**Kick-off: ducted electric thruster for paddleboards**

Board hire firms and private owners want a drive that turns an ordinary paddleboard, surfboard or small boat into a powered one. We will make an underwater thruster: a brushless motor with a guarded propeller and a built-in controller, carried on a fin that slides into the board's fin box. Plan for 1,000 a year, as a mid-priced product.

**Drive**
- 48 V battery (36 to 58.8 V) with its own fuse and anti-spark switch.
- 3 kW peak in 20 s bursts, 2 kW continuous, 120 rpm/V.
- At least 200 N of thrust at 3 m/s, and reverse.

**Size and mass**
- At most 430 mm long, 190 mm wide, and 260 mm from the top of the mounting plate to the lowest point.
- At most 4.5 kg, so that one person can launch the board.

**Mounting**
- The fin box takes a plate 177 mm long, with a flange 40 wide and 3 thick over an 18 mm neck.
- It must lock and release by hand. Boards without a box use four M4 screws at 78 x 29 mm.

**Surroundings**
- Salt water and sand. Pod and power connector to IP68.
- Side knocks of 300 N anywhere on motor or guard, and 225 N forward on the guard when it backs aground.
- Nobody beside the thruster may be able to touch the blades.

**Connections**
- The leads must reach a battery box 500 mm from the fin box, measured along the cable.
- Throttle by standard servo lead; also serial and USB. A rider's stop switch must stop the drive if its wire breaks or shorts.

**Service**
- Hire workshops must be able to change seals, bearings and controller.

Processes and suppliers are open.

**Design reasoning**

## What the numbers ask for

At 120 rpm/V the motor gives 60/(2π x 120) = 0.08 N m/A. The 3 kW peak draws 63 A from 48 V, so 5 N m. I rate continuous running at 46 A: 2.2 kW and 3.7 N m. Unloaded speed at 48 V is 5,760 rpm, and I expect about 4,500 rpm under load.

Thrust at a standstill exceeds thrust under way. I size the thrust path for 360 N in both directions. Side knocks load the fin far more, because they act on a long lever.

## Direct drive in a dry pod

A small fast motor with a 3:1 reducer needs a third of the torque. The motor shrinks, but the reducer takes that length back and adds gears, oil and bearings. A flooded outer-rotor motor saves the shaft seals but leaves magnets and bearings in salt water and sand. A sealed inner-rotor motor on the propeller shaft fits the length, so I take that.

The controller goes ahead of the motor. Behind it, the shaft and its seals would have to pass through the boards. The pod is 72 mm across. Its length is 150 of nose, 10 of bulkhead band, 94 of motor barrel, 32 of tail and 101 to the duct's outlet: 387 mm.

## A propeller that suits 120 rpm/V

The width limit would allow a propeller of about 150 mm. At the same speed and pitch its torque rises roughly with the fourth power of diameter: (150/112)^4 = 3.2 times, beyond this motor. I choose three blades, 112 mm diameter and 100 mm pitch.

At 230 N and 3 m/s the ideal power for that disc is about 1.2 kW. I estimate 3.5 N m at 4,500 rpm, or 1.65 kW at the shaft, which needs 44 A. A tank test must confirm it.

## A guard, not a nozzle

The conical duct runs from 175 mm at its mouth to 124 mm at its outlet. The propeller goes in through the 115 mm opening, which leaves about 15 mm round the tips inside. A close-fitting nozzle would add thrust at low speed; I give that up for a duct that stays on when the propeller is changed.

Six swept vanes carry the duct. As one moulding it could not leave its mould: the space behind the vanes is 159 mm wide and the outlet only 115. So the vaned hub ends in a thin band, which is spin welded into a rebate in the shroud. Both pieces and the propeller are moulded in PA6-GF30, which does not corrode. Whether a thousand sets a year can carry the tools is to be costed.

## Motor

The stator has 18 slots and the rotor six poles. Twelve slots with six poles would give no balanced three-phase winding. Nine coils of eight turns put 24 turns in each phase; I expect 120 rpm/V, to be measured on the first motor.

The magnets are 34.6 mm across over a 52.5 mm stack. Peak torque asks for a shear of 5/(2 x 49.4 cm³) = 51 kPa in the air gap, and rated torque 37 kPa. That is hard work for a small motor, so the stator is shrunk straight into the wetted barrel, with 0.09 mm of interference. Aramid banding holds the magnets and leaves 0.7 mm of air gap.

## Thrust and seals

The propeller pushes on the flange of a seal sleeve, which pushes on the inner ring of the rear 6001 bearing. A circlip holds the outer ring. Its groove is 0.7 mm deep, so 360 N makes 360/(π x 28 x 0.7) = 6 MPa. With a catalogue rating of 5.1 kN and an equivalent load of 1.3 x 360 = 470 N, the bearing lasts (5,100/470)³ million turns, about 4,700 hours at 4,500 rpm. The front bearing floats on a wave spring.

A loose 4 mm pin takes the torque. Two lip seals with grease between them run on the hard-chromed sleeve, not on the shaft, so sand wears a part that slides off.

## Shells that open again

Barrel, bulkhead and rear shield are turned from 6061 and anodised. The barrel weighs about 165 g; in stainless it would be near 490 g. The nose starts as an extrusion with its lug, and is then turned and milled. Castings would need tools and a check for porosity at every seal.

Three 62 x 2 O-rings have 1.55 mm of room, a squeeze of 22%. Wider bore mouths let the rings pass the screw holes and the dowel notch unsqueezed.

Four M4 x 110 screws draw the nose onto the bulkhead. At 2 N m each pulls 2/(0.2 x 0.004) = 2.5 kN. A knock on the duct's outlet, 237 mm behind the seam, makes 71 N m; the seam starts to open at about 10 kN x 17 mm = 170 N m.

## Cooling the controller

I estimate 34 W of loss at 63 A. Soft pads join the power board's copper to the bulkhead, whose rim lies in the water. The board pad and three rim pads cover about 650 mm²; at 3 mm and 10 W/mK they cost 16 K. The hottest chip should run about 53 K above the water, to be tested. The controller allows more than 46 A for 30 s at most, and cuts back at 100 °C in the bridge or 130 °C in the winding.

## Fin and quick release

Milling fin and plate from one block wastes most of it. I laser-cut the fin from 6 mm ground 6061 plate, and screw and bond it into an extruded mounting plate. Three M5 bolts hold the fin in the pod's lug.

The worst knock for it is low on the duct's outlet, 62 mm below the axis. Where the fin leaves the lug it is 73 mm long. Bending gives 300 x 124/438 = 85 MPa and twisting 3 x 300 x 272/(73 x 6²) = 93 MPa, together about 182 MPa against a yield near 240. An acetal key with sprung barbs snaps through the fin and locks the plate in its box. A lanyard keeps it.

## Leads

Two 10 AWG leads and one signal cable leave the nose through a potted gland. Bared, soldered stretches in the resin stop water creeping along the strands. Inside, loops of slack let the nose draw off 70 mm before its plugs are parted. The stop loop runs only when it sees a 10 ohm resistor at the switch, so an open or shorted wire stops the drive.

## Assembly and service

The wound stator is shrunk into the barrel. Rotor and shield enter together from behind, held between centres against the magnets' pull. Then come bulkhead, boards, nose, duct, propeller and fin. Both rooms are leak-tested.

Seals come out from behind, through the duct, once propeller, drive pin and sleeve are off. Bearings need the shield warmed to free its thread locker. The boards unplug.

## Check against the brief

- **Length, width, depth:** met, at 387, 175 and 237 mm against 430, 190 and 260. The outlet's grille has 43 mm of length left.
- **Mass:** 3.9 kg by estimate, without the grilles and anode; to be weighed.
- **Power and 120 rpm/V:** designed for 3 kW and 2.2 kW; to be tested, with winding heat the main doubt.
- **Thrust:** 230 N estimated at 3 m/s without the grilles, and reverse; to be tested. At 36 V the motor turns only 4,320 rpm unloaded and 46 A gives 1.7 kW, so thrust and power fall short of the figures at 48 V. I have yet to ask the buyer whether the brief's figures apply there; if so, winding and current limits must change.
- **Side knock:** not yet shown for every part. Fin and seam hold by the sums above, and a knock on the motor has a shorter lever. The duct's rim is weakest between two vanes, where a wall of 2.4 mm would bear only about 120 N. The wall is 4.5 mm thick, which by the square of thickness bears 120 x (4.5/2.4)² = 420 N. Soaked PA6-GF30 loses over a third of its dry strength, so this sum must be redone for it: if the 120 N holds for dry material, less than 280 N is left, short of 300, and the rim must be made thicker. Vanes, outlet, lug, plate groove and weld still need sums, and thicker sections where these fail; rim, outlet, lug and weld are then to be tested.
- **Backing aground:** shared evenly, 225 N bends the vanes to about 6 MPa, against a strength of about 100 when wet. A hit on one spot of the rim is to be tested.
- **Blades:** missed. The duct covers the tips, but the blades' roots start about 8 mm ahead of its mouth, where a hand can reach in between two vanes. It can also enter from behind. A grille between the vanes and another over the outlet, removable to change the propeller, must keep a child's fingers off the blades and bear the same knocks as the duct. Plain bars could cost more than the 30 N of thrust in hand, so both need thin ribs along the flow, with their gaps to be worked out and their loss to be tested.
- **IP68:** to be tested. The signal plugs are not sealed and belong in a dry box.
- **Salt and sand:** missed in salt, and both are to be tested. There is no anode, so scratched anodising beside stainless screws will corrode. A replaceable one must be fitted, its size to be worked out, and each joint between wetted aluminium pieces needs a bared contact to carry its current, as anodising and glue now insulate them. How to keep salt water off those contacts is to be worked out too.
- **Fin box and M4 pattern:** met: plate 177 mm long, flange 40 x 3, neck 18, holes at 78 x 29. The key's release, estimated at 45 N, is to be tested.
- **Lead reach:** met; about 690 mm of harness, less 110 for the climb to the board, leaves 580.
- **Throttle, serial, USB and stop:** provided; stop faults are to be tested.
- **Service:** met for seals and controller, though a damaged harness is replaced with its gland, and a broken duct whole. Bearings also need a press and the centres for the rotor; a kit for hire workshops must be worked out and tried.
- **Cost:** not costed; parts, tools and assembly must be priced before release.

The model below still lacks the grilles and the anode with its bared contacts at the joints. Both hold up its release for sale. Until the grilles are on, run it only where nobody can reach the propeller.

design.py (build123d, millimetres) builds the pieces and their assembly, and ends with product, the parts list, where each made piece names the folder of its shop programs. Its other words: bodies: what moves as one, the first standing still; joins: how the copies of a body hold; joints: a tree, each at 0 in the pose drawn; cables: drawn only; order: each copy with the way it comes from, and how far; show: about six seconds of the product at work; stands: false if it is held, hung or bolted down; mounted: what a wall, door or bench holds; part_of: the larger machine; carries: the load of its use; yearly: how many are made in a year; spec: the ratings, loads, sizes and flows of such a product; drives: what moves each axis. Part 1 of 3:

FILE: design.py
"""Ducted underwater thruster: 72 mm, 120 rpm/V, 3 kW brushless motor with its controller in the nose, on a slide-in fin."""

from math import acos, cos, radians, sin, sqrt, tan

from build123d import *


# Round pieces are built along their own Z, which points aft, with Y up.
# A station (..._AT) is a distance aft of the seam behind the front housing; a height is above the pod's axis.
AXIS_Z = 160.5
POD_D = 72
EDGE = 0.3  # broken edge at a seam
LEAD = 0.5  # lead-in chamfer
PITCH = {3: 0.5, 4: 0.7, 5: 0.8, 8: 1.25}  # ISO metric coarse
CLEARANCE = {3: 3.4, 4: 4.5, 5: 5.5}

# Barrel joints, 66 H8/f7 once both faces are anodised, greased, and each sealed by a 62 x 2 O-ring squeezed 22 %
JOINT_D, SPIGOT_D = 66, 65.9
ORING_D, CORD = 62, 2
GROOVE_D, GROOVE_W = 62.9, 2.7
RAMP_L = 1.5  # 18 degree ramp that an O-ring enters by
MOUTH_D, STEP_D = 67, 66.9  # a wider mouth lets an O-ring past notch and screw holes unsqueezed; the bulkhead's steps fill it
HOUSING_MOUTH_L, BARREL_MOUTH_L = 3.5, 7

# Controller stack, from the bulkhead forward: a half bridge in each of three quarters, the supply in the fourth. It carries only itself
FRONT_SPIGOT_L = 10
DIAGONALS, PHASE_ANGLES, SUPPLY_ANGLE = (45, 135, 225, 315), (0, 180, 270), 90
SPACER_L, BOARD_T, PILLAR_L, STUD_L = 3, 1.6, 30, 10
PILLAR_AF, PILLAR_M, PILLAR_R = 5.5, 3, 27.5
BOARD_D, PILLAR_HOLE_D, TIE_HOLE_D = 63, 3.2, 5.2  # the nose screws pass clear through the tie holes
POWER_BOARD_AT = -FRONT_SPIGOT_L - SPACER_L - BOARD_T
CONTROL_BOARD_AT = POWER_BOARD_AT - PILLAR_L - BOARD_T
FET_R, FET_SPLAY, FET_L, FET_W, FET_T = 23.2, 22.5, 11.7, 9.9, 2.3  # TOLL case
# The MOSFETs' tabs heat the board's copper, and soft pads join that copper to the wetted bulkhead: one beside the inboard tabs, one beside each outboard tab.
# With the thin pads on the cases, the 34 W of 63 A warm the board by 29 K and the hottest chip by 53 K; at 46 A, 18 and 31 K
GAP_PAD_T = 3.5  # squeezed to 3
BOARD_PAD_D, BOARD_PAD_FLAT, BOARD_PAD_CORNER_R = 33, 9.5, 1  # it beds the clipped leads; its flat clears the converter
SHUNT_RADII, SHUNT_ROOM = (7.9, 11.85), (4.2, 7.4)  # two 2512 shunts a phase, which lie in the pad's notches
RIM_PAD, RIM_PAD_R = (6, 9, GAP_PAD_T), 27.5
CASE_PAD = (12, 10, 1)  # squeezed to 0.7
CAPACITOR_D, CAPACITOR_L, CAPACITOR_R = 12.5, 25, 11.5
LINK_L, LINK_W, LINK_SOCKET_H = 12.7, 3.4, 4.5  # 2 x 10 stacker, 1.27 pitch, on the axis
BATTERY_R, BATTERY_PITCH, BATTERY_PAD_HOLE_D = 24, 11, 4.2
XT_L, XT_W, XT_KEY, XT_WALL, XT_PIN_D, XT_GRIP, XT_SOCKET_H, XT_PLUG_H = 21, 10, 3, 1, 4.5, 11, 20, 18  # XT90, keyed by two cut corners
BAY_FLOOR, BAY_ANGLE, BAY_CORNER_R = 18.5, 32, 1  # a bay in the control board's rim, through which the battery plug stands out
SIGNAL_PLACE, SIGNAL_SOCKET = (-3, 6), (18.3, 4.3, 4.2)  # JST GH, 12 ways
SENSOR_PLACE, SENSOR_SOCKET, GH_PLUG_H = (6, 14.5), (5.8, 4.3, 4.2), 3  # JST GH, 2 ways

# Phase pins, which stand out of the winding, through the bulkhead, and plug into the power board
PHASE_R, PHASE_PIN_D, PHASE_PIN_L, PHASE_PIN_AT, PHASE_HOLE_D = 21, 4, 47, -24, 5.5
PHASE_SOCKET_D, PHASE_SOCKET_L, PHASE_PAD_HOLE_D, TAIL_L = 5.5, 10, 5.2, 1
GROMMET_L, GROMMET_FLANGE_T, GROMMET_LIP = 4, 1.5, 1.2
PIN_SLEEVE = (5.2, 4.2, 25)

# Winding thermistor and its lead
SENSOR_R, SENSOR_ANGLE, SENSOR_D, SENSOR_L = 26.5, 62, 2.2, 3.5
SENSOR_LEAD_D, SENSOR_HOLE_D, SENSOR_NOTCH_W = 1.6, 3, 2.5

# Cable gland, potted on the harness before it goes into the housing
BATTERY_LEAD_D, SIGNAL_CABLE_D, SIGNAL_CORES_D = 5.2, 5, 3.5  # 10 AWG silicone; twelve cores with and without their jacket
ENTRY_D, ENTRY_SEAT, ENTRY_PASSAGE_D, ENTRY_FACE_D, ENTRY_FACE = 18, 19, 14, 20, 33.3  # in the housing, by height
ENTRY_SPIGOT_D, ENTRY_BORE, NECK_D, ENTRY_L = 17.9, 13, 15, 28
ENTRY_RING_D, SMALL_CORD, SMALL_GROOVE_W, SMALL_GROOVE_DEPTH, ENTRY_RING_AT = 15, 1.5, 2, 1.15, 9.5
LOCK_M, LOCK_SCREW_L, LOCK_AT, LOCK_GROOVE_D, LOCK_GROOVE_W = 4, 6, 4.8, 16, 4.6  # a set screw on the dry side holds the gland
INSERT_D, INSERT_L, JACKET_GRIP = 13.8, 4, 8
ENTRY_LEAD_X, ENTRY_LEAD_Y, ENTRY_SIGNAL_X = -1.5, 3, 3.5
BOOT_D, BOOT_END_D, BOOT_TOP = 19, 15, 52

# Front housing
LUG_L, LUG_TOP, LUG_BLEND_R, LUG_EDGE_R = 72, 62, 12, 1
LUG_T, SLOT_W, SLOT_FLOOR = 14, 6.1, 40  # the bolts close the cheeks 0.05 each on the ground fin
HOUSING_L, TIP_D = 150, 8
NOSE_L, NOSE_DROP = HOUSING_L - LUG_L, (POD_D - TIP_D) / 2
NOSE_R = (NOSE_L**2 + NOSE_DROP**2) / (2 * NOSE_DROP)
BOLT_M, BOLT_PITCH, BOLT_HEIGHT = 5, 21, 50
BOLT_STATIONS = [-LUG_L / 2 + k * BOLT_PITCH for k in (-1, 0, 1)]
NOSE_SCREW_R, NOSE_RECESS_D, NOSE_RECESS_AT = 21, 10, -119.5
NOSE_SCREW_M, NOSE_SCREW_L, NOSE_SCREW_THREAD, NOSE_BORE_D, NOSE_SEAT_AT, NOSE_GUIDE_D = 4, 110, 20, 7.5, -111, 4.3  # they draw the housing's rim onto the bulkhead
CABLE_HOLE_AT = -86
BORE_END_AT, NOSE_ROOM_D, NOSE_ROOM_AT = -72, 30, -108
LOOP_ROOM_D, LOOP_ROOM_DROP, LOOP_ROOM_AT = 22, 17, -104  # takes the leads' slack, on which the housing draws off 70 mm
DOWEL_D, DOWEL_L, DOWEL_AT, DOWEL_TOP = 3, 8, -1.8, 35.2  # clocks the motor and takes its torque
NOTCH_W = 3.1  # shuts the dowel in

# Ball bearing 6001 with its DIN 472 circlip, and DIN 3760 lip seals with a grease room between them
BEARING_BORE, BEARING_D, BEARING_W = 12, 28, 8
FRONT_BEARING_AT, REAR_BEARING_AT = 8, 107
SPRING_GAP, BEARING_LEAD = 1.5, 1  # the lead-in draws the rotor off the stator's bore
RELIEF_D, RELIEF_L = 23, 3
BORE_CLIP_D, BORE_CLIP_GROOVE, BORE_CLIP_T = 29.4, 1.3, 1.2
SEAL_BORE, SEAL_D, SEAL_W, SEAL_PLAY = 15, 24, 7, 0.4
SEAL_SPACER, SEAL_SPACERS = (23.9, 17, 1.5), 2
SEAL_PITCH = SEAL_W + SEAL_SPACERS * SEAL_SPACER[2]
SEAL_CLIP_D, SEAL_CLIP_GROOVE, SEAL_CLIP_T, SEAL_CLIP_LAND = 25.2, 1.3, 1.2, 2

# Bulkhead
BAND_L = 10
RADIAL_M, RADIAL_AT, RADIAL_ANGLES = 3, 14.5, (30, 90, 150, 210, 270, 330)
RADIAL_SINK_D, RADIAL_HEAD_D = 6, 5.6
RADIAL_L, RADIAL_THREAD_L = 8, 6.5
WEB_AT, BULKHEAD_END_AT, WINDING_ROOM_D = 17.5, 24.5, 59
BULKHEAD_GROOVES = (-8.2, 19.5)
PILLAR_THREAD_L, NOSE_THREAD_L, NOSE_SINK_D = 7, 9.5, 5.4

# Stator: 18 slots, 6 poles, nine chain-wound coils of eight turns in star
STATOR_AT, STATOR_D, STATOR_BORE = 36, 66.09, 37  # shrunk in against a shoulder; the water keeps the barrel the cooler of the two
LAMINATION_T, LAMINATIONS = 0.35, 150
STACK_L = LAMINATION_T * LAMINATIONS
SLOTS, TOOTH_W, SLOT_MOUTH, TIP_R, SLOT_TOP_R, SLOT_BOTTOM_R, SLOT_CORNER_R = 18, 3.3, 2, 19.3, 19.9, 28.2, 0.8
STACK_NOTCH_D = 2.4
LINER_T, CUFF_T = 0.25, 0.8
END_TURN_GAP, END_TURN_H, END_TURN_W, LACING_H = 1.2, 10, 3.9, 4  # a coil's 19 mm2 of copper fill half of its end turn
TAPE_T, TAPE_W, TAPE_OVER = 0.5, 12, 1

# Rotor
CORE_D, CORE_BORE = 28, 15
POLES, MAGNET_ARC, MAGNET_D, MAGNET_L, GLUE = 6, 54, 34.6, 52, 0.05
BANDING_D = 35.6
RING_L = 4

# Motor barrel and rear shield
BARREL_END_AT = 104
CONE_L, CONE_END_D = 10, 65
SHIELD_M, SHIELD_PITCH, BARREL_THREAD_L = 64, 1, 8
SHIELD_SPIGOT_L, SHIELD_THREAD_L, SHIELD_RELIEF_D, SHIELD_RELIEF_W, SHIELD_GROOVE = 15, 6, 62.4, 2, -5.1
SHIELD_WEB, TAIL_D, TAIL_END, BOSS_D, BOSS_END, PASSAGE_D = -1, 56, 32, 30, 38, 20
FLATS_AF, FLATS_L = 50, 12  # for the spanner that screws the shield in
SEAL_CLIP_AT = BOSS_END - SEAL_CLIP_LAND - SEAL_CLIP_GROOVE
SEAL_SEAT = SEAL_CLIP_AT - SEAL_PLAY - SEAL_W - SEAL_PITCH
DUCT_M, DUCT_SCREW_R, DUCT_THREAD_L = 4, 20, 9
DUCT_CLOCK = -7  # where the shield's thread comes tight
DUCT_SCREW_ANGLES = (45, 135, 225, 315)
TEST_M, TEST_ANGLE, TEST_BORE_D, TEST_BORE_DEPTH, TEST_THREAD_L = 5, 90, 9, 5.5, 10  # leak-test port
TEST_RING_D, TEST_CORD, TEST_SEAT_D, TEST_SEAT_DEPTH = 5, 1, 7.5, 0.8

# Duct, from the face that seats on the shield
DUCT_AT = BARREL_END_AT + TAIL_END
HUB_FRONT, HUB_END, HUB_END_D = -21.8, 4, 61.5
INLET, INLET_D, OUTLET_D, SHROUD_L, SHROUD_T, RIM_R = 25, 175.2, 124.2, 76, 4.5, 0.8  # the wall takes a side knock between two vanes
OUTLET = INLET + SHROUD_L
VANES, VANE_KNEE, VANE_KNEE_R, VANE_TIP, VANE_BLEND_R = 6, (41, -18.5), 6, 29, 1
VANE_T, VANE_NOSE_R = 4, 1.2
LAP_END, LAP_T = 36, 1.2  # the vanes would lock one moulding in its mould, so they end in a band that lies flush in the shroud's wall
FLASH_TRAP = 0.5
HUB_PLAY, DRAFT = 0.2, 0.75
BORE_DRAFT = 0.6

# Propeller, right-handed, from the front of its hub
PROP_AT, PROP_HUB_D, PROP_HUB_L = 147, 30, 36
BLADES, BLADE_CLOCK, BLADE_MID = 3, 96, 21.5
PROP_D, PROP_PITCH, RAKE = 112, 100, 20  # the largest that goes in through the outlet
BLADE_ROWS = (  # radius, angles of leading and trailing edge, thickness along the axis in the middle and at the edges; the first three blend into the hub
    (13, -52, 46, 9.6, 3), (15, -52, 46, 8.8, 2.6), (17, -51, 45, 7.3, 1.2), (21, -49, 42, 6.2, 1), (28, -44, 37, 5.1, 1), (36, -36, 34, 4.2, 1),
    (44, -24, 34, 3.1, 1), (50, -9, 36, 2.2, 1), (54, 7, 37, 1.6, 1), (PROP_D / 2, 20, 36, 1.3, 1))
BLADE_SPAN, PROP_END_D = (-53, 47), 29  # angles that a blade covers; the hub is drafted to each end
PROP_BORE, PROP_WALL, PROP_RIB, PROP_WEB = 10, 2.8, 2.4, (6.5, 9.5)
PIN_D, PIN_L, PIN_SET, PIN_PLAY, PIN_HOLE_D = 4, 24, 4, 0.3, 4.1  # slips in by hand, takes only torque, and the hub's slot shuts it in

# Seal sleeve: the lips run on it, its flange throws off sand and seats the propeller, and its nose takes the thrust to the rear bearing
TRACK_AT = REAR_BEARING_AT + BEARING_W
TRACK_D, TRACK_RAMP_L = 14.9, 2  # 15 with its hard chrome
SLINGER_D, SLINGER_T = 28, 4
FORK_L, FORK_W, FORK_FLOOR = 6, 4.2, 1.5  # straddles the drive pin

# Shaft, by station
PROP_M, SHAFT_END_AT = 8, 196
JOURNAL_D, SLEEVE_SEAT_D, ROTOR_SEAT_D, PILOT_D, COLLAR_D, PROP_SEAT_D = 12.006, 11.97, 15.02, 14.8, 17, 9.95  # k5 journals
THREAD_RELIEF_D, THREAD_RELIEF_W, CENTRE_DEPTH = 6.2, 2.5, 2.6
KNURL_L, KNURL_DEPTH = 25, 0.15  # straight knurl under the front ring and the core; behind it the seat is ground
COLLAR_AT = STATOR_AT + STACK_L + RING_L
PILOT_END_AT = STATOR_AT - RING_L - 1
SHAFT_RING_D, SHAFT_RING_AT, SHOULDER_AT = 9, 142, 146  # an O-ring seals the sleeve's bore
PROP_SEAT_END_AT = PROP_AT + PROP_HUB_L - 1

# Fin and mounting plate, by station and height
PLATE_TOP, PLATE_FRONT, PLATE_END, FLANGE_T, KEEL_DEPTH, ROOT_DEPTH = 150, -83, 94, 3, 8, 18
PLATE_W, KEEL_W, ROOT_W = 40, 18, 11  # for a slide-in fin box
FIN_T, FIN_GROOVE_W = 6, 6.4  # plate ground within 0.05, bedded in epoxy
ROOT_FRONT, KEEL_CORNER_R, FLANGE_CORNER_R = -63, 6, 2
LEADING_SWEEP, TRAILING_SWEEP, TRAILING_FOOT = 8, 47, 61
DECK_HOLES, DECK_HOLE_Y, DECK_M = (-68, 10), 14.5, 4
FIN_M, FIN_SCREWS, FIN_THREAD_L, FIN_SINK_D = 3, (-54, -12, 15, 42, 68), 9, 6.9
FIN_FOOT, FIN_TOP = SLOT_FLOOR + LEAD, PLATE_TOP - KEEL_DEPTH
LANYARD_HOLE, LANYARD_HOLE_D, LANYARD_D = (-45, 120), 3, 1.8

# Retaining key, which locks the plate in the fin box
KEY_AT, KEY_HEIGHT, KEY_W, KEY_T, KEY_EDGE_R, KEY_TIP = -34, 136, 18, 6, 1.5, -30
KEY_SHOULDER, KEY_END, KEY_HEAD_W, KEY_PLAY = 26, 37, 26, 0.25
KEY_WALL, KEY_SLIT, KEY_SLIT_L, KEY_POCKETS, KEY_RIB_PITCH = 2, 1, 42, 4, 13
BARB, BARB_L = 0.8, 4  # 12 N to push in, 45 N to pull out
KEY_TAPER, KEY_TAPER_L, KEY_TIP_R = 1.5, 4, 1  # finds the fin's window
KEY_NOTCH_W = KEY_W + 2 * BARB + 0.6

# Harness: station, side and height of each fitting, and the way it points
SLEEVE_D, BRAID_D, TAIL_SLEEVE_D, WIRE_D, USB_LEAD_D = 14, 24, 12, 1.7, 3.5
PLUG_PLACE, PLUG_WAY = (280, 72, -126), (7, -70, -11)
GLAND_D, GLAND_L, PLUG_D, PLUG_L, LOCK_D, LOCK_L, DUST_CAP_D, DUST_CAP_L = 28, 16, 30, 58, 37, 21, 39, 11
SOCKET_PLACE, SOCKET_WAY = (227, 20, 144), (4, 32, 12)
SOCKET_FLANGE_D, SOCKET_FLANGE_T, SOCKET_D, SOCKET_L, SOCKET_WELL_D = 48, 4, 30, 22, 24
CONTACT_D, CONTACT_R, CONTACT_L, CONTACT_ROOT, CONTACT_ANGLES = 6.5, 6.5, 12, 5, (45, 135, 225, 315)
CAP_M, CAP_PITCH, CAP_THREAD = 27, 1.5, 6  # thread of the dust caps
USB_PLACE, USB_WAY = (298, 42, 190), (-13, 0, 46)
HEADER_PITCH, HEADER_L = 2.54, 15
HEADERS = {"Throttle plug": ((306, 50, 159), (-4, 0, 15), ("black", "red", "white")),  # standard servo lead: ground, 5 V in the middle, pulse
           "Stop plug": ((320, 58, 157), (-2, 0, 15), ("red", "black")),
           "UART plug": ((326, 50, 163), (-2, 0, 15), ("black", "yellow", "white"))}
FLAG_W, FLAG_T, FLAG_LOOP_D, FLAG_L, LONG_FLAG_L = 16, 0.3, 4, 32, 60
FLAGS = {"UART plug": ((333, 42, 111), (-62, 0, 14)), "USB socket": ((324, 49, 110), (-36, 0, -7)),
         "Throttle plug": ((331, 57, 131), (-36, 0, 8)), "Stop plug": ((329, 64, 140), (36, 0, -4))}


# Features that several pieces share


def polar(radius, angle):
    return radius * cos(radians(angle)), radius * sin(radians(angle))


def round_feature(d, z0, z1, mode=Mode.ADD):
    """A cylinder on the Z axis from z0 to z1."""
    with Locations((0, 0, (z0 + z1) / 2)):
        Cylinder(d / 2, abs(z1 - z0), mode=mode)


def half_section(*corners):
    """A section to revolve about Z, from (diameter, z) corners."""
    with BuildSketch(Plane.XZ) as section:
        Polygon(*[(d / 2, z) for d, z in corners], align=None)
    return section.sketch


def groove(d, root, z, width):
    """Corners of a groove that starts at z on a diameter d."""
    return [(d, z), (root, z), (root, z + width), (d, z + width)]


def oring_groove(z):
    return groove(SPIGOT_D, GROOVE_D, z, GROOVE_W)


def bore_mouth(length, way=1):
    """Corners of a bore's wider mouth at z = 0, from the face inward."""
    return [(MOUTH_D + 2 * EDGE, 0), (MOUTH_D, way * EDGE), (MOUTH_D, way * length), (JOINT_D, way * (length + RAMP_L))]


def spigot_step(z, length, way=1):
    """Corners of the step that fills such a mouth, from the shoulder at z outward."""
    end = z + way * (length - EDGE)
    return [(STEP_D, z), (STEP_D, end), (SPIGOT_D, end + way * LEAD)]


def tap_drill_depth(m, thread_l):
    return thread_l + 2 * PITCH[m]


def point_l(d):
    """Length of a 118 degree drill point."""
    return d / 2 / tan(radians(59))


def tapped_hole(m, thread_l):
    """A blind tapped hole down -Z from each open location."""
    core, depth = m - PITCH[m], tap_drill_depth(m, thread_l)
    down = (Align.CENTER, Align.CENTER, Align.MAX)
    Cylinder(m / 2, thread_l, align=down, mode=Mode.SUBTRACT)
    Cylinder(core / 2, depth, align=down, mode=Mode.SUBTRACT)
    with Locations((0, 0, -depth)):
        Cone(0, core / 2, point_l(core), align=down, mode=Mode.SUBTRACT)


def on_face(z, radius, angles, facing=1):
    """Places on a bolt circle of a face that looks aft (1) or forward (-1)."""
    return [Location(Plane((*polar(radius, a), z), z_dir=(0, 0, facing))) for a in angles]


def on_rim(z, radius, angles):
    """Places round a cylinder, each with its Z outward."""
    return [Location(Plane((*polar(radius, a), z), x_dir=(0, 0, 1), z_dir=(*polar(1, a), 0))) for a in angles]


def arc_band(inner, outer, start, end):
    """The part of a ring between two angles."""
    with BuildSketch() as band:
        with BuildLine():
            CenterArc((0, 0), outer, start, end - start)
            CenterArc((0, 0), inner, start, end - start)
            for angle in (start, end):
                Line(polar(inner, angle), polar(outer, angle))
        make_face()
    return band.sketch


# Pod


def housing_section():
    """The extruded section: the barrel with the lug blended into it."""
    with BuildSketch() as section:
        Circle(POD_D / 2)
        Rectangle(LUG_T, LUG_TOP, align=(Align.CENTER, Align.MIN))
        corners = section.vertices().filter_by(lambda v: v.Y > POD_D / 4).group_by(Axis.Y)
        fillet(corners[0], LUG_BLEND_R)
        fillet(section.vertices().group_by(Axis.Y)[-1], LUG_EDGE_R)
    return section.sketch


def make_front_housing():
    with BuildPart() as housing:
        extrude(housing_section(), amount=-LUG_L)
        with BuildSketch(Plane.XZ):  # ogive
            with BuildLine():
                TangentArc((POD_D / 2, -LUG_L), (TIP_D / 2, -HOUSING_L), tangent=(0, -1))
                Polyline((TIP_D / 2, -HOUSING_L), (0, -HOUSING_L), (0, -LUG_L), (POD_D / 2, -LUG_L))
            make_face()
        revolve(axis=Axis.Z)
        revolve(half_section((0, 0), *bore_mouth(HOUSING_MOUTH_L, -1), (JOINT_D, BORE_END_AT), (NOSE_ROOM_D, BORE_END_AT),
                             (NOSE_ROOM_D, NOSE_ROOM_AT), (0, NOSE_ROOM_AT)), Axis.Z, mode=Mode.SUBTRACT)
        with Locations((0, -LOOP_ROOM_DROP)):
            round_feature(LOOP_ROOM_D, LOOP_ROOM_AT, BORE_END_AT, Mode.SUBTRACT)
        with Locations(on_face(-HOUSING_L, NOSE_SCREW_R, DIAGONALS, -1)):
            CounterBoreHole(NOSE_GUIDE_D / 2, NOSE_BORE_D / 2, HOUSING_L + NOSE_SEAT_AT, HOUSING_L + BORE_END_AT + 1)
            Hole(NOSE_RECESS_D / 2, HOUSING_L + NOSE_RECESS_AT)
        with BuildSketch(Plane.YZ):  # seat of the cable gland
            steps = [(0, 0), (ENTRY_PASSAGE_D, 0), (ENTRY_PASSAGE_D, ENTRY_SEAT), (ENTRY_D, ENTRY_SEAT), (ENTRY_D, ENTRY_FACE - LEAD),
                     (ENTRY_D + 2 * LEAD, ENTRY_FACE), (ENTRY_FACE_D, ENTRY_FACE), (ENTRY_FACE_D, POD_D / 2), (0, POD_D / 2)]
            Polygon(*[(height, CABLE_HOLE_AT + d / 2) for d, height in steps], align=None)
        revolve(axis=Axis((0, 0, CABLE_HOLE_AT), (0, 1, 0)), mode=Mode.SUBTRACT)
        with Locations((0, ENTRY_SEAT + LOCK_AT)):  # tapped for its set screw
            round_feature(LOCK_M, CABLE_HOLE_AT, BORE_END_AT, Mode.SUBTRACT)
        with Locations((0, SLOT_FLOOR, -LUG_L / 2)):  # slot for the fin
            Box(SLOT_W, LUG_TOP, LUG_L + 2, align=(Align.CENTER, Align.MIN, Align.CENTER), mode=Mode.SUBTRACT)
        with BuildSketch(Plane.YZ):
            with Locations([(BOLT_HEIGHT, z) for z in BOLT_STATIONS]):
                Circle(CLEARANCE[BOLT_M] / 2)
        extrude(amount=LUG_T, both=True, mode=Mode.SUBTRACT)
        with BuildSketch():  # notch for the dowel
            SlotCenterPoint((0, JOINT_D / 2), (0, DOWEL_TOP), NOTCH_W)
        extrude(amount=-HOUSING_MOUTH_L, mode=Mode.SUBTRACT)
    return housing.part


ENTRY_GROOVE_D = ENTRY_D - 2 * SMALL_GROOVE_DEPTH
NECK_AT = ENTRY_FACE - ENTRY_SEAT


def make_cable_gland():
    """Z0 is its seat in the housing; the boot is shrunk on its neck."""
    with BuildPart() as gland:
        revolve(half_section(
            (ENTRY_BORE + 2 * EDGE, 0), (ENTRY_SPIGOT_D - 2 * LEAD, 0), (ENTRY_SPIGOT_D, LEAD),
            *groove(ENTRY_SPIGOT_D, LOCK_GROOVE_D, LOCK_AT - LOCK_GROOVE_W / 2, LOCK_GROOVE_W), *groove(ENTRY_SPIGOT_D, ENTRY_GROOVE_D, ENTRY_RING_AT, SMALL_GROOVE_W),
            (ENTRY_SPIGOT_D, NECK_AT), (NECK_D, NECK_AT), (NECK_D, ENTRY_L - EDGE), (NECK_D - 2 * EDGE, ENTRY_L),
            (ENTRY_BORE + 2 * EDGE, ENTRY_L), (ENTRY_BORE, ENTRY_L - EDGE), (ENTRY_BORE, EDGE)), Axis.Z)
    return gland.part


def make_bulkhead():
    spring_seat = FRONT_BEARING_AT - SPRING_GAP
    with BuildPart() as bulkhead:
        revolve(half_section(
            (0, -FRONT_SPIGOT_L), (SPIGOT_D - 2 * LEAD, -FRONT_SPIGOT_L), (SPIGOT_D, LEAD - FRONT_SPIGOT_L), *oring_groove(BULKHEAD_GROOVES[0]),
            *spigot_step(0, HOUSING_MOUTH_L, -1)[::-1], (POD_D - 2 * EDGE, 0), (POD_D, EDGE), (POD_D, BAND_L - EDGE), (POD_D - 2 * EDGE, BAND_L),
            *spigot_step(BAND_L, BARREL_MOUTH_L), *oring_groove(BULKHEAD_GROOVES[1]), (SPIGOT_D, BULKHEAD_END_AT - LEAD), (SPIGOT_D - 2 * LEAD, BULKHEAD_END_AT),
            (WINDING_ROOM_D + 2 * LEAD, BULKHEAD_END_AT), (WINDING_ROOM_D, BULKHEAD_END_AT - LEAD), (WINDING_ROOM_D, WEB_AT),
            (BEARING_D + 2 * BEARING_LEAD, WEB_AT), (BEARING_D, WEB_AT - BEARING_LEAD),
            (BEARING_D, spring_seat), (RELIEF_D, spring_seat), (RELIEF_D, spring_seat - RELIEF_L), (0, spring_seat - RELIEF_L)), Axis.Z)
        with Locations(on_rim(RADIAL_AT, MOUTH_D / 2, RADIAL_ANGLES)):  # blind, on the wet side of the O-ring
            tapped_hole(RADIAL_M, RADIAL_THREAD_L)
        with Locations(on_face(-FRONT_SPIGOT_L, NOSE_SCREW_R, DIAGONALS, -1)):
            tapped_hole(NOSE_SCREW_M, NOSE_THREAD_L)
            CounterSinkHole(1, NOSE_SINK_D / 2, NOSE_THREAD_L, 90)
        with Locations(on_face(-FRONT_SPIGOT_L, PILLAR_R, DIAGONALS, -1)):
            tapped_hole(PILLAR_M, PILLAR_THREAD_L)
        with Locations(on_face(-FRONT_SPIGOT_L, PHASE_R, PHASE_ANGLES, -1)):
            Hole(PHASE_HOLE_D / 2)
        with Locations(on_face(-FRONT_SPIGOT_L, SENSOR_R, [SENSOR_ANGLE], -1)):
            Hole(SENSOR_HOLE_D / 2)
        with Locations(on_rim(DOWEL_AT, DOWEL_TOP - DOWEL_L, [90])):
            Cylinder(DOWEL_D / 2 - 0.01, DOWEL_L, align=(Align.CENTER, Align.CENTER, Align.MIN), mode=Mode.SUBTRACT)
    return bulkhead.part


BARREL_L = BARREL_END_AT - BAND_L
STATOR_SEAT = STATOR_AT + STACK_L - BAND_L


def make_motor_barrel():
    thread_end = STATOR_SEAT + BARREL_THREAD_L
    with BuildPart() as barrel:
        revolve(half_section(
            (POD_D - 2 * EDGE, 0), (POD_D, EDGE), (POD_D, BARREL_L), (JOINT_D + 2 * LEAD, BARREL_L),
            (JOINT_D, BARREL_L - RAMP_L), (JOINT_D, thread_end), (SHIELD_M, thread_end), (SHIELD_M, STATOR_SEAT),
            (JOINT_D, STATOR_SEAT), *bore_mouth(BARREL_MOUTH_L)[::-1]), Axis.Z)
        with Locations(on_rim(RADIAL_AT - BAND_L, POD_D / 2, RADIAL_ANGLES)):
            CounterSinkHole(CLEARANCE[RADIAL_M] / 2, RADIAL_SINK_D / 2, POD_D - JOINT_D, 90)
    return barrel.part


BEARING_SEAT = REAR_BEARING_AT + BEARING_W - BARREL_END_AT


def make_rear_shield():
    front, relief, clip = -SHIELD_SPIGOT_L, SHIELD_THREAD_L - SHIELD_SPIGOT_L, BEARING_SEAT - BEARING_W
    land = relief + SHIELD_RELIEF_W
    with BuildPart() as shield:
        revolve(half_section(
            (WINDING_ROOM_D, front + LEAD), (WINDING_ROOM_D + 2 * LEAD, front),
            (SHIELD_M - 2 * SHIELD_PITCH, front), (SHIELD_M, front + SHIELD_PITCH), (SHIELD_M, relief),
            (SHIELD_RELIEF_D, relief), (SHIELD_RELIEF_D, land), (SPIGOT_D - 2 * EDGE, land), (SPIGOT_D, land + EDGE), *oring_groove(SHIELD_GROOVE),
            (SPIGOT_D, 0), (POD_D, 0), (POD_D, LEAD), (CONE_END_D, CONE_L), (TAIL_D, CONE_L), (TAIL_D, TAIL_END - LEAD), (TAIL_D - 2 * LEAD, TAIL_END),
            (BOSS_D, TAIL_END), (BOSS_D, BOSS_END - LEAD), (BOSS_D - 2 * LEAD, BOSS_END), (SEAL_D + 2 * LEAD, BOSS_END), (SEAL_D, BOSS_END - LEAD),
            (SEAL_D, SEAL_SEAT), (PASSAGE_D, SEAL_SEAT), (PASSAGE_D, BEARING_SEAT + RELIEF_L), (RELIEF_D, BEARING_SEAT + RELIEF_L),
            (RELIEF_D, BEARING_SEAT), (BEARING_D, BEARING_SEAT), (BEARING_D, SHIELD_WEB + LEAD), (BEARING_D + 2 * LEAD, SHIELD_WEB),
            (WINDING_ROOM_D, SHIELD_WEB)), Axis.Z)
        round_feature(BORE_CLIP_D, clip - BORE_CLIP_GROOVE, clip, Mode.SUBTRACT)
        round_feature(SEAL_CLIP_D, SEAL_CLIP_AT, SEAL_CLIP_AT + SEAL_CLIP_GROOVE, Mode.SUBTRACT)
        with BuildSketch(Plane.XY.offset(TAIL_END)):  # spanner flats
            Circle(TAIL_D)
            Rectangle(FLATS_AF, TAIL_D + 2, mode=Mode.SUBTRACT)
        extrude(amount=-FLATS_L, mode=Mode.SUBTRACT)
        with Locations(on_face(TAIL_END, DUCT_SCREW_R, DUCT_SCREW_ANGLES)):
            tapped_hole(DUCT_M, DUCT_THREAD_L)
        with Locations(on_face(TAIL_END, DUCT_SCREW_R, [TEST_ANGLE])):  # test port
            CounterBoreHole((TEST_M - PITCH[TEST_M]) / 2, TEST_BORE_D / 2, TEST_BORE_DEPTH)
            Hole(TEST_SEAT_D / 2, TEST_BORE_DEPTH + TEST_SEAT_DEPTH)
            Hole(TEST_M / 2, TEST_BORE_DEPTH + TEST_THREAD_L)
    return shield.part


# Stator


def slot_half_width(radius):
    """Half the width of a slot between parallel-sided teeth."""
    half_pitch = radians(180 / SLOTS)
    return radius * tan(half_pitch) - TOOTH_W / 2 / cos(half_pitch)


def slot_room(inset=0.0):
    """The room for the winding in the slot on +X."""
    with BuildSketch() as room:
        top, bottom = SLOT_TOP_R + inset, SLOT_BOTTOM_R - inset
        Polygon((top, inset - slot_half_width(top)), (bottom, inset - slot_half_width(bottom)),
                (bottom, slot_half_width(bottom) - inset), (top, slot_half_width(top) - inset), align=None)
        fillet(room.vertices().group_by(Axis.X)[-1], SLOT_CORNER_R - inset)
    return room.sketch


def slot_opening():
    """The slot on +X with its mouth to the bore."""
    mouth, shoulder, room = SLOT_MOUTH / 2, slot_half_width(SLOT_TOP_R), slot_room()
    with BuildSketch() as slot:
        add(room)
        Polygon((STATOR_BORE / 2 - 1, -mouth), (TIP_R, -mouth), (SLOT_TOP_R, -shoulder), (SLOT_TOP_R, shoulder),
                (TIP_R, mouth), (STATOR_BORE / 2 - 1, mouth), align=None)
    return slot.sketch


def make_stator_lamination():
    slot = slot_opening()
    with BuildPart() as lamination:
        with BuildSketch():
            Circle(STATOR_D / 2)
            Circle(STATOR_BORE / 2, mode=Mode.SUBTRACT)
            with PolarLocations(0, SLOTS):
                add(slot, mode=Mode.SUBTRACT)
            with Locations((0, STATOR_D / 2)):  # clocks the sheet in the stacking jig
                Circle(STACK_NOTCH_D / 2, mode=Mode.SUBTRACT)
        extrude(amount=LAMINATION_T)
    return lamination.part


def make_slot_insulation():
    outside, inside = slot_room(), slot_room(LINER_T)
    with BuildPart() as insulation:
        with BuildSketch():
            with PolarLocations(0, SLOTS):
                add(outside)
        extrude(amount=STACK_L)
        with BuildSketch(Plane.XY.offset(-CUFF_T), Plane.XY.offset(STACK_L)):  # cuffs
            Circle(WINDING_ROOM_D / 2 - EDGE)
            Circle(TIP_R, mode=Mode.SUBTRACT)
        extrude(amount=CUFF_T)
        with BuildSketch(Plane.XY.offset(-CUFF_T)):
            with PolarLocations(0, SLOTS):
                add(inside)
        extrude(amount=STACK_L + 2 * CUFF_T, mode=Mode.SUBTRACT)
    return insulation.part


WINDING_END = END_TURN_GAP + END_TURN_H
LACING_AT = STATOR_AT - WINDING_END - LACING_H


def make_winding():
    """Each coil spans three slots; its end turn crosses from the outer layer to the inner one."""
    pitch, inner, outer = 360 / SLOTS, SLOT_TOP_R, SLOT_BOTTOM_R
    leave, arrive = 1.3 * pitch, 1.7 * pitch
    side = slot_room(LINER_T)
    with BuildSketch() as end_turn:
        add(arc_band(outer - END_TURN_W, outer, -0.4 * pitch, leave))
        add(arc_band(inner, inner + END_TURN_W, arrive, 3.3 * pitch))
        Polygon(polar(outer - END_TURN_W, leave), polar(outer, leave), polar(inner + END_TURN_W, arrive), polar(inner, arrive), align=None)
    with BuildPart() as winding:
        with BuildSketch(Plane.XY.offset(-END_TURN_GAP)):
            with PolarLocations(0, SLOTS):
                add(side)
        extrude(amount=STACK_L + 2 * END_TURN_GAP)
        with BuildSketch(Plane.XY.offset(-WINDING_END), Plane.XY.offset(STACK_L + END_TURN_GAP)):
            with PolarLocations(0, SLOTS // 2):
                add(end_turn.sketch)
        extrude(amount=END_TURN_H)
        with BuildSketch(Plane.XY.offset(-WINDING_END)):  # sleeved and laced coil links, star point and pin joints
            Circle(outer - EDGE)
            Circle(STATOR_BORE / 2, mode=Mode.SUBTRACT)
        extrude(amount=-LACING_H)
        with Locations(on_face(LACING_AT - STATOR_AT, PHASE_R, PHASE_ANGLES, -1)):
            Hole(PHASE_PIN_D / 2 + GLUE, PHASE_PIN_AT + PHASE_PIN_L - LACING_AT)
        with Locations(on_face(LACING_AT - STATOR_AT, SENSOR_R, [SENSOR_ANGLE], -1)):
            Hole(SENSOR_D / 2 + GLUE, SENSOR_L)
    return winding.part


def make_phase_pin():
    with BuildPart() as pin:
        round_feature(PHASE_PIN_D, 0, PHASE_PIN_L)
        chamfer(pin.edges().filter_by(GeomType.CIRCLE), LEAD)
    return pin.part


# Rotor


SHAFT_GROOVE_D = BEARING_BORE - 2 * SMALL_GROOVE_DEPTH


def make_shaft():
    relief = PROP_SEAT_END_AT + THREAD_RELIEF_W
    front_shoulder = FRONT_BEARING_AT + BEARING_W
    centre = 2 * CENTRE_DEPTH * tan(radians(30))
    corners = [
        (0, FRONT_BEARING_AT + CENTRE_DEPTH), (centre, FRONT_BEARING_AT), (JOURNAL_D - 2 * LEAD, FRONT_BEARING_AT), (JOURNAL_D, FRONT_BEARING_AT + LEAD), (JOURNAL_D, front_shoulder),
        (PILOT_D - 2 * EDGE, front_shoulder), (PILOT_D, front_shoulder + EDGE), (PILOT_D, PILOT_END_AT - LEAD), (ROTOR_SEAT_D, PILOT_END_AT),
        (ROTOR_SEAT_D, COLLAR_AT), (COLLAR_D, COLLAR_AT), (COLLAR_D, REAR_BEARING_AT), (JOURNAL_D, REAR_BEARING_AT), (JOURNAL_D, TRACK_AT),
        (SLEEVE_SEAT_D, TRACK_AT), *groove(SLEEVE_SEAT_D, SHAFT_GROOVE_D, SHAFT_RING_AT, SMALL_GROOVE_W), (SLEEVE_SEAT_D, SHOULDER_AT - LEAD), (SLEEVE_SEAT_D - 2 * LEAD, SHOULDER_AT),
        (PROP_SEAT_D, SHOULDER_AT), (PROP_SEAT_D, PROP_SEAT_END_AT - LEAD), (PROP_SEAT_D - 2 * LEAD, PROP_SEAT_END_AT),
        (THREAD_RELIEF_D, PROP_SEAT_END_AT), (THREAD_RELIEF_D, relief), (PROP_M, relief), (PROP_M, SHAFT_END_AT - 1),
        (PROP_M - 2, SHAFT_END_AT), (centre, SHAFT_END_AT), (0, SHAFT_END_AT - CENTRE_DEPTH)]
    with BuildPart() as shaft:
        revolve(half_section(*[(d, at - FRONT_BEARING_AT) for d, at in corners]), Axis.Z)
        with Locations(on_rim(PROP_AT + PIN_SET - FRONT_BEARING_AT, PROP_SEAT_D, [0])):
            Hole(PIN_HOLE_D / 2)
    return shaft.part


PROP_SEAT = PROP_AT - TRACK_AT


def make_seal_sleeve():
    """Z0 bears on the rear bearing's inner ring."""
    flange, end = PROP_SEAT - SLINGER_T, PROP_SEAT + FORK_L
    with BuildPart() as sleeve:
        revolve(half_section(
            (BEARING_BORE, TRACK_RAMP_L / 2), (BEARING_BORE + 2 * EDGE, 0), (TRACK_D - 2 * EDGE, 0), (TRACK_D, TRACK_RAMP_L), (TRACK_D, flange),
            (SLINGER_D, flange), (SLINGER_D, PROP_SEAT), (TRACK_D, PROP_SEAT), (TRACK_D, end - LEAD), (TRACK_D - 2 * LEAD, end), (BEARING_BORE, end)), Axis.Z)
        with BuildSketch(Plane.XY.offset(end)):
            Rectangle(SLINGER_D, FORK_W)
        extrude(amount=FORK_FLOOR - FORK_L, mode=Mode.SUBTRACT)
    return sleeve.part


def pressed_sleeve(d, length):
    """A sleeve for the shaft's rotor seat, with a lead-in at each end of its bore."""
    return half_section((CORE_BORE + 2 * LEAD, 0), (d, 0), (d, length), (CORE_BORE + 2 * LEAD, length), (CORE_BORE, length - LEAD), (CORE_BORE, LEAD))


def make_rotor_core():
    with BuildPart() as core:
        revolve(pressed_sleeve(CORE_D, STACK_L), Axis.Z)
    return core.part


def make_balance_ring():
    with BuildPart() as ring:
        revolve(pressed_sleeve(MAGNET_D, RING_L), Axis.Z)
    return ring.part


def make_magnet():
    with BuildPart() as magnet:
        extrude(arc_band(CORE_D / 2 + GLUE, MAGNET_D / 2, -MAGNET_ARC / 2, MAGNET_ARC / 2), amount=MAGNET_L, dir=(0, 0, 1))
    return magnet.part


def make_tube(d, bore, length):
    with BuildPart() as tube:
        round_feature(d, 0, length)
        Hole(bore / 2)
    return tube.part


# Duct and propeller


def shroud_bore(z):
    """Radius of the shroud's inner cone, z from the duct's seat."""
    return (INLET_D + (OUTLET_D - INLET_D) * (z - INLET) / SHROUD_L) / 2 - SHROUD_T


def make_duct_shroud():
    """Z0 is the duct's seat. The rebate inside its mouth is the weld's seat, and its ledge the stop."""
    with BuildPart() as shroud:
        with BuildSketch(Plane.XZ) as wall:
            Polygon((shroud_bore(INLET) + LAP_T, INLET), (INLET_D / 2, INLET), (OUTLET_D / 2, OUTLET), (shroud_bore(OUTLET), OUTLET),
                    (shroud_bore(LAP_END), LAP_END), (shroud_bore(LAP_END) + LAP_T, LAP_END), align=None)
            ends = wall.vertices().group_by(Axis.Y)
            fillet([ends[0].sort_by(Axis.X)[-1], *ends[-1]], RIM_R)
        revolve(axis=Axis.Z)
    return shroud.part


VANE_ROOT_R, HUB_WIDEST = (TAIL_D + HUB_END_D) / 4, HUB_FRONT + VANE_T
VANE_TOE, VANE_HEEL = (VANE_ROOT_R, HUB_END - 3), (shroud_bore(LAP_END) - 3, LAP_END)
VANE_RIDGE = ((CONE_END_D / 2, HUB_WIDEST), (shroud_bore(LAP_END), LAP_END))  # a vane is thickest on this line


def vane():
    """The vane on +X: a thin wedge fore and aft of its ridge, with round edges. Its tip runs on past the band."""
    (r0, z0), (r1, z1) = VANE_RIDGE
    thin = VANE_T / 2 - SHROUD_L * tan(radians(DRAFT))
    with BuildPart() as blade:
        with BuildSketch(Plane.YZ.offset(r0)):
            with Locations((0, z0)):
                Polygon((VANE_T / 2, 0), (thin, SHROUD_L), (-thin, SHROUD_L), (-VANE_T / 2, 0), (-thin, -SHROUD_L), (thin, -SHROUD_L), align=None)
        extrude(amount=INLET_D, dir=(r1 - r0, 0, z1 - z0), both=True)
        with BuildSketch(Plane.XZ) as side:
            past = Vector(VANE_HEEL) + (Vector(VANE_HEEL) - Vector(VANE_TOE)) / 10
            Polygon((VANE_ROOT_R, HUB_FRONT + VANE_BLEND_R), VANE_KNEE, (shroud_bore(VANE_TIP) + 2, VANE_TIP), (past.X, past.Y), VANE_TOE, align=None)
            fillet(side.vertices().sort_by_distance(VANE_KNEE)[0], VANE_KNEE_R)
        extrude(amount=VANE_T, both=True, mode=Mode.INTERSECT)
        rims = blade.faces().filter_by(lambda f: f.normal_at().X * f.normal_at().Z < -0.05)
        fillet([e for e in rims.edges() if abs(e.center().Y) > 0.5], VANE_NOSE_R)
    return blade.part


def make_vaned_hub():
    """Z0 is its seat on the shield. The vanes are blended into the hub and into a stretch of the cone, which is then cut back to the band."""
    socket, taper, one_vane = TAIL_D + HUB_PLAY, 2 * tan(radians(BORE_DRAFT)), vane()
    front, end = ((CONE_END_D - HUB_PLAY / 2) / 2, HUB_FRONT), (HUB_END_D / 2, HUB_END)
    with BuildPart() as hub:
        with BuildSketch(Plane.XZ):
            with BuildLine():
                ThreePointArc(front, VANE_RIDGE[0], end)
                Polyline(end, (BOSS_D / 2 + HUB_PLAY, HUB_END), ((BOSS_D + HUB_END * taper) / 2 + HUB_PLAY, 0), (socket / 2, 0),
                         ((socket - HUB_FRONT * taper) / 2, HUB_FRONT), front)
            make_face()
        revolve(axis=Axis.Z)
        with BuildSketch(Plane.XZ) as cone:
            Polygon((shroud_bore(INLET), INLET), (INLET_D, INLET), (INLET_D, OUTLET), (shroud_bore(OUTLET), OUTLET), align=None)
            fillet(cone.vertices().sort_by(Axis.Y)[:2].sort_by(Axis.X)[0], RIM_R)
        revolve(axis=Axis.Z)
        with PolarLocations(0, VANES, 180 / VANES):
            add(one_vane)
        fillet(hub.edges(Select.NEW), VANE_BLEND_R)
        seat = [(2 * (shroud_bore(z) + LAP_T), z) for z in (INLET - 1, LAP_END - FLASH_TRAP)]
        revolve(half_section((0, HUB_FRONT), (INLET_D, HUB_FRONT), *seat, (seat[1][0] - 2 * FLASH_TRAP, LAP_END), (0, LAP_END)), Axis.Z, mode=Mode.INTERSECT)
        with Locations(on_face(HUB_END, DUCT_SCREW_R, DUCT_SCREW_ANGLES)):
            Hole(CLEARANCE[DUCT_M] / 2, HUB_END)
    return hub.part


def blade_height(radius, angle):
    """The blade's mean surface: a helix of constant pitch, raked aft toward the tip."""
    span = max(radius - PROP_HUB_D / 2, 0) / ((PROP_D - PROP_HUB_D) / 2)
    return BLADE_MID + PROP_PITCH * angle / 360 + RAKE * span**1.5


def blade_section(radius, leading, trailing, thickness, edge):
    """A section round the axis from the leading to the trailing edge; the first and the last stand flat on their chords."""
    start, end, steps = Vector(polar(radius, leading)), Vector(polar(radius, trailing)), 10
    flat, back, face = radius in (BLADE_ROWS[0][0], BLADE_ROWS[-1][0]), [], []
    for k in range(steps + 1):
        u = k / steps
        p = start + (end - start) * u if flat else Vector(polar(radius, leading + (trailing - leading) * u))
        middle = blade_height(p.length, Vector(1, 0).get_signed_angle(p, Vector(0, 0, 1)))
        half = (edge + (thickness - edge) * (1 - abs(2 * u - 1) ** 3)) / 2
        back.append((p.X, p.Y, middle - half))
        face.append((p.X, p.Y, middle + half))
    even = list(range(steps + 1))
    return Wire([Edge.make_spline(back, parameters=even), Edge.make_line(back[-1], face[-1]),
                 Edge.make_spline(face[::-1], parameters=even), Edge.make_line(face[0], back[0])])


def parting_height(radius, angle):
    """The propeller's widest line: along each blade's mean surface, then back to the next leading edge."""
    (first, last), sector = BLADE_SPAN, 360 / BLADES
    angle = (angle - first) % sector + first
    if angle > last:
        angle = last + (first - last) * (angle - last) / (first + sector - last)
    return blade_height(radius, angle)


PARTING_ANGLES = [k * 360 / BLADES + a for k in range(BLADES) for a in BLADE_SPAN] + [360 + BLADE_SPAN[0]]


def hub_ring(d, z=None):
    """A ring round the hub, at z or on the widest line."""
    runs = [[start + (end - start) * k / 8 for k in range(9)] for start, end in zip(PARTING_ANGLES, PARTING_ANGLES[1:])]
    return Wire([Edge.make_spline([(*polar(d / 2, a), parting_height(d / 2, a) if z is None else z) for a in run], parameters=list(range(9))) for run in runs])


def make_propeller():
    blade = Solid.make_loft([blade_section(*row) for row in BLADE_ROWS])
    with BuildSketch() as pockets:
        Circle(PROP_END_D / 2 - PROP_WALL)
        Circle(PROP_BORE / 2 + PROP_WALL, mode=Mode.SUBTRACT)
    with BuildPart() as propeller:
        add(Solid.make_loft([hub_ring(PROP_END_D, 0), hub_ring(PROP_HUB_D), hub_ring(PROP_END_D, PROP_HUB_L)], ruled=True))
        with PolarLocations(0, BLADES):
            add(blade)
        with BuildSketch(Plane.XY.offset(PROP_HUB_L)):  # cored from behind between six ribs, two under each blade
            add(pockets.sketch)
            with PolarLocations(0, BLADES, 90):
                Rectangle(PROP_HUB_D, PROP_RIB, mode=Mode.SUBTRACT)
        extrude(amount=PROP_WEB[1] - PROP_HUB_L, taper=DRAFT, mode=Mode.SUBTRACT)
        with BuildSketch():  # cored from the front for the sleeve's fork, but for four lugs that take the drive pin
            Circle(PROP_END_D / 2 - PROP_WALL)
            Rectangle(PROP_HUB_D, PIN_D + 2 * PROP_WALL, mode=Mode.SUBTRACT)
            Circle(TRACK_D / 2 + PIN_PLAY)
            Rectangle(PIN_L + 2 * PIN_PLAY, PIN_D + PIN_PLAY)
        extrude(amount=PROP_WEB[0], taper=DRAFT, mode=Mode.SUBTRACT)
        Hole(PROP_BORE / 2)
    return propeller.part


# Fin, plate and key


def leading_edge(height):
    return -LUG_L + (height - LUG_TOP) * tan(radians(LEADING_SWEEP))


def trailing_edge(height):
    return (height - TRAILING_FOOT) * tan(radians(TRAILING_SWEEP))


KEY_LEFT, KEY_RIGHT, KEY_FLOOR = KEY_AT - KEY_W / 2 - KEY_PLAY, KEY_AT + KEY_W / 2 + KEY_PLAY, KEY_HEIGHT - KEY_T / 2 - KEY_PLAY
FIN_OUTLINE = [(-LUG_L, FIN_FOOT), (0, FIN_FOOT), (0, TRAILING_FOOT), (trailing_edge(FIN_TOP), FIN_TOP), (KEY_RIGHT, FIN_TOP), (KEY_RIGHT, KEY_FLOOR),
               (KEY_LEFT, KEY_FLOOR), (KEY_LEFT, FIN_TOP), (leading_edge(FIN_TOP), FIN_TOP), (-LUG_L, LUG_TOP)]


def make_fin():
    """Flat in X (station) and Y (height)."""
    with BuildPart() as fin:
        with BuildSketch():
            Polygon(*FIN_OUTLINE, align=None)
            with Locations([(x, BOLT_HEIGHT) for x in BOLT_STATIONS]):
                Circle(CLEARANCE[BOLT_M] / 2, mode=Mode.SUBTRACT)
            with Locations(LANYARD_HOLE):
                Circle(LANYARD_HOLE_D / 2, mode=Mode.SUBTRACT)
        extrude(amount=FIN_T)
        with Locations([Plane((x, FIN_TOP, FIN_T / 2), z_dir=(0, 1, 0)) for x in FIN_SCREWS]):
            tapped_hole(FIN_M, FIN_THREAD_L)
    return fin.part

def plate_section():
    """The extruded section: flange, keel, and a flared root with the fin's groove."""
    with BuildSketch() as section:
        with BuildLine():
            Polyline((0, 0), (PLATE_W / 2, 0), (PLATE_W / 2, -FLANGE_T), (KEEL_W / 2, -FLANGE_T), (KEEL_W / 2, -KEEL_DEPTH))
            TangentArc((ROOT_W / 2, -ROOT_DEPTH), (KEEL_W / 2, -KEEL_DEPTH), tangent=(0, 1))
            Polyline((ROOT_W / 2, -ROOT_DEPTH), (FIN_GROOVE_W / 2, -ROOT_DEPTH), (FIN_GROOVE_W / 2, -KEEL_DEPTH), (0, -KEEL_DEPTH))
            mirror(about=Plane.YZ)
        make_face()
    return section.sketch


KEY_ROOF = KEY_HEIGHT + KEY_T / 2 + KEY_PLAY - PLATE_TOP


def make_mounting_plate():
    """X is the station, and the top face is Z0."""
    low, length = -ROOT_DEPTH - 1, PLATE_END - PLATE_FRONT
    with BuildPart() as plate:
        extrude(Plane.YZ.offset(PLATE_FRONT) * plate_section(), amount=length, dir=(1, 0, 0))
        with BuildSketch(Plane.XZ):  # side outline: tongue, notch for the key and raked tail
            Polygon((PLATE_FRONT, 0), (PLATE_FRONT, -KEEL_DEPTH), (ROOT_FRONT, -KEEL_DEPTH), (ROOT_FRONT, low),
                    (trailing_edge(PLATE_TOP + low), low), (trailing_edge(PLATE_TOP), 0), align=None)
            with Locations((KEY_AT, KEY_ROOF)):
                Rectangle(KEY_NOTCH_W, ROOT_DEPTH, align=(Align.CENTER, Align.MAX), mode=Mode.SUBTRACT)
        extrude(amount=PLATE_W, both=True, mode=Mode.INTERSECT)
        for width, radius in ((KEEL_W, KEEL_CORNER_R), (PLATE_W, FLANGE_CORNER_R)):
            upright = plate.edges().filter_by(Axis.Z).group_by(Axis.X)[0]
            fillet(upright.filter_by(lambda e: abs(abs(e.center().Y) - width / 2) < EDGE), radius)
        with Locations([(x, side * DECK_HOLE_Y) for x in DECK_HOLES for side in (-1, 1)]):
            Hole(CLEARANCE[DECK_M] / 2)
        with Locations([(x, 0) for x in FIN_SCREWS]):
            CounterSinkHole(CLEARANCE[FIN_M] / 2, FIN_SINK_D / 2, counter_sink_angle=90)
    return plate.part


def make_retaining_key():
    """Goes in toward -Y. A sprung beam on each side has a ramped barb on each face of the fin; under thrust it lands on the ribbed spine."""
    side, face, spine = KEY_W / 2, FIN_T / 2, KEY_W - 2 * (KEY_WALL + KEY_SLIT)
    with BuildPart() as key:
        for width, start, end in ((KEY_W, KEY_TIP + KEY_TAPER_L, KEY_SHOULDER), (KEY_HEAD_W, KEY_SHOULDER, KEY_END)):
            with BuildSketch(Plane.ZX.offset(start)):
                RectangleRounded(KEY_T, width, KEY_EDGE_R)
            extrude(amount=end - start)
        for inset, at, radius in ((KEY_TAPER, KEY_TIP, KEY_TIP_R), (0, KEY_TIP + KEY_TAPER_L, KEY_EDGE_R)):  # tapered nose
            with BuildSketch(Plane.ZX.offset(at)):
                RectangleRounded(KEY_T - 2 * inset, KEY_W - 2 * inset, radius)
        loft()
        with BuildSketch():
            barb = [(side, face), (side + BARB, face + BARB), (side, face + BARB + BARB_L)]
            Polygon(*barb, *[(-x, y) for x, y in barb[::-1]], align=None)
            mirror(about=Plane.XZ)
        extrude(amount=KEY_T / 2 - KEY_EDGE_R, both=True)
        with BuildSketch():
            with GridLocations(spine + KEY_SLIT, 0, 2, 1):
                SlotOverall(KEY_SLIT_L, KEY_SLIT, rotation=90)
            with Locations((0, (KEY_SHOULDER + KEY_END) / 2)):  # eye for the lanyard
                SlotOverall(KEY_HEAD_W - 3 * KEY_WALL, KEY_END - KEY_SHOULDER - 3 * KEY_WALL)
        extrude(amount=KEY_T / 2, both=True, taper=-DRAFT, mode=Mode.SUBTRACT)
        with BuildSketch(Plane.XY.offset(KEY_T / 2)):  # the spine and the beams' roots are cored from above
            with GridLocations(0, KEY_RIB_PITCH, 1, KEY_POCKETS):
                RectangleRounded(spine - 2 * KEY_WALL, KEY_RIB_PITCH - KEY_WALL, KEY_EDGE_R)
            with GridLocations(0, KEY_SLIT_L + 4 * KEY_WALL, 1, 2):
                RectangleRounded(KEY_W - 2 * KEY_WALL, 2 * KEY_WALL, KEY_EDGE_R)
        extrude(amount=-KEY_T / 2, taper=DRAFT, mode=Mode.SUBTRACT)
    return key.part


# Controller. Each board has its parts side, Z up, toward the nose; its X is the pod's -X.


def board_blank():
    with BuildSketch() as blank:
        Circle(BOARD_D / 2)
        for radius, d in ((PILLAR_R, PILLAR_HOLE_D), (NOSE_SCREW_R, TIE_HOLE_D)):
            with Locations([polar(radius, a) for a in DIAGONALS]):
                Circle(d / 2, mode=Mode.SUBTRACT)
    return blank.sketch


def power_board_outline():
    with BuildSketch() as outline:
        add(board_blank())
        SlotCenterPoint(polar(BOARD_D / 2, 180 - SENSOR_ANGLE), polar(SENSOR_R, 180 - SENSOR_ANGLE), SENSOR_NOTCH_W, mode=Mode.SUBTRACT)
    return outline.sketch


def board_pad_outline():
    notch_at, notch_w = SHUNT_RADII[0] - SHUNT_ROOM[0] / 2, SHUNT_ROOM[1]
    with BuildSketch() as outline:
        Circle(BOARD_PAD_D / 2)
        with PolarLocations(BOARD_PAD_FLAT, 1, SUPPLY_ANGLE):
            Rectangle(BOARD_PAD_D, BOARD_PAD_D, align=(Align.MIN, Align.CENTER), mode=Mode.SUBTRACT)
        for angle in PHASE_ANGLES:
            with PolarLocations(notch_at, 1, angle):
                Rectangle(BOARD_PAD_D, notch_w, align=(Align.MIN, Align.CENTER), mode=Mode.SUBTRACT)
        fillet(outline.vertices(), BOARD_PAD_CORNER_R)
    return outline.sketch


def make_board_pad():
    with BuildPart() as pad:
        extrude(board_pad_outline(), amount=GAP_PAD_T)
    return pad.part


def make_power_board():
    with BuildPart() as board:
        extrude(power_board_outline(), amount=BOARD_T)
        with Locations([(side * BATTERY_PITCH / 2, BATTERY_R) for side in (1, -1)]):
            Hole(BATTERY_PAD_HOLE_D / 2)
        with Locations([polar(PHASE_R, 180 - a) for a in PHASE_ANGLES]):
            Hole(PHASE_PAD_HOLE_D / 2)
    return board.part


def control_board_outline():
    flare = tan(radians(BAY_ANGLE))
    with BuildSketch() as bay:
        Polygon(*[(side * flare * y, y) for side, y in ((-1, BAY_FLOOR), (1, BAY_FLOOR), (1, BOARD_D), (-1, BOARD_D))], align=None)
        fillet(bay.vertices(), BAY_CORNER_R)
    with BuildSketch() as outline:
        add(board_blank())
        add(bay.sketch, mode=Mode.SUBTRACT)
    return outline.sketch


def make_control_board():
    with BuildPart() as board:
        extrude(control_board_outline(), amount=BOARD_T)
    return board.part


def make_block(length, width, height):
    with BuildPart() as block:
        Box(length, width, height, align=(Align.CENTER, Align.CENTER, Align.MIN))
    return block.part


def make_capacitor():
    with BuildPart() as capacitor:
        round_feature(CAPACITOR_D, 0, CAPACITOR_L)
        fillet(capacitor.edges().filter_by(GeomType.CIRCLE), LEAD)
    return capacitor.part
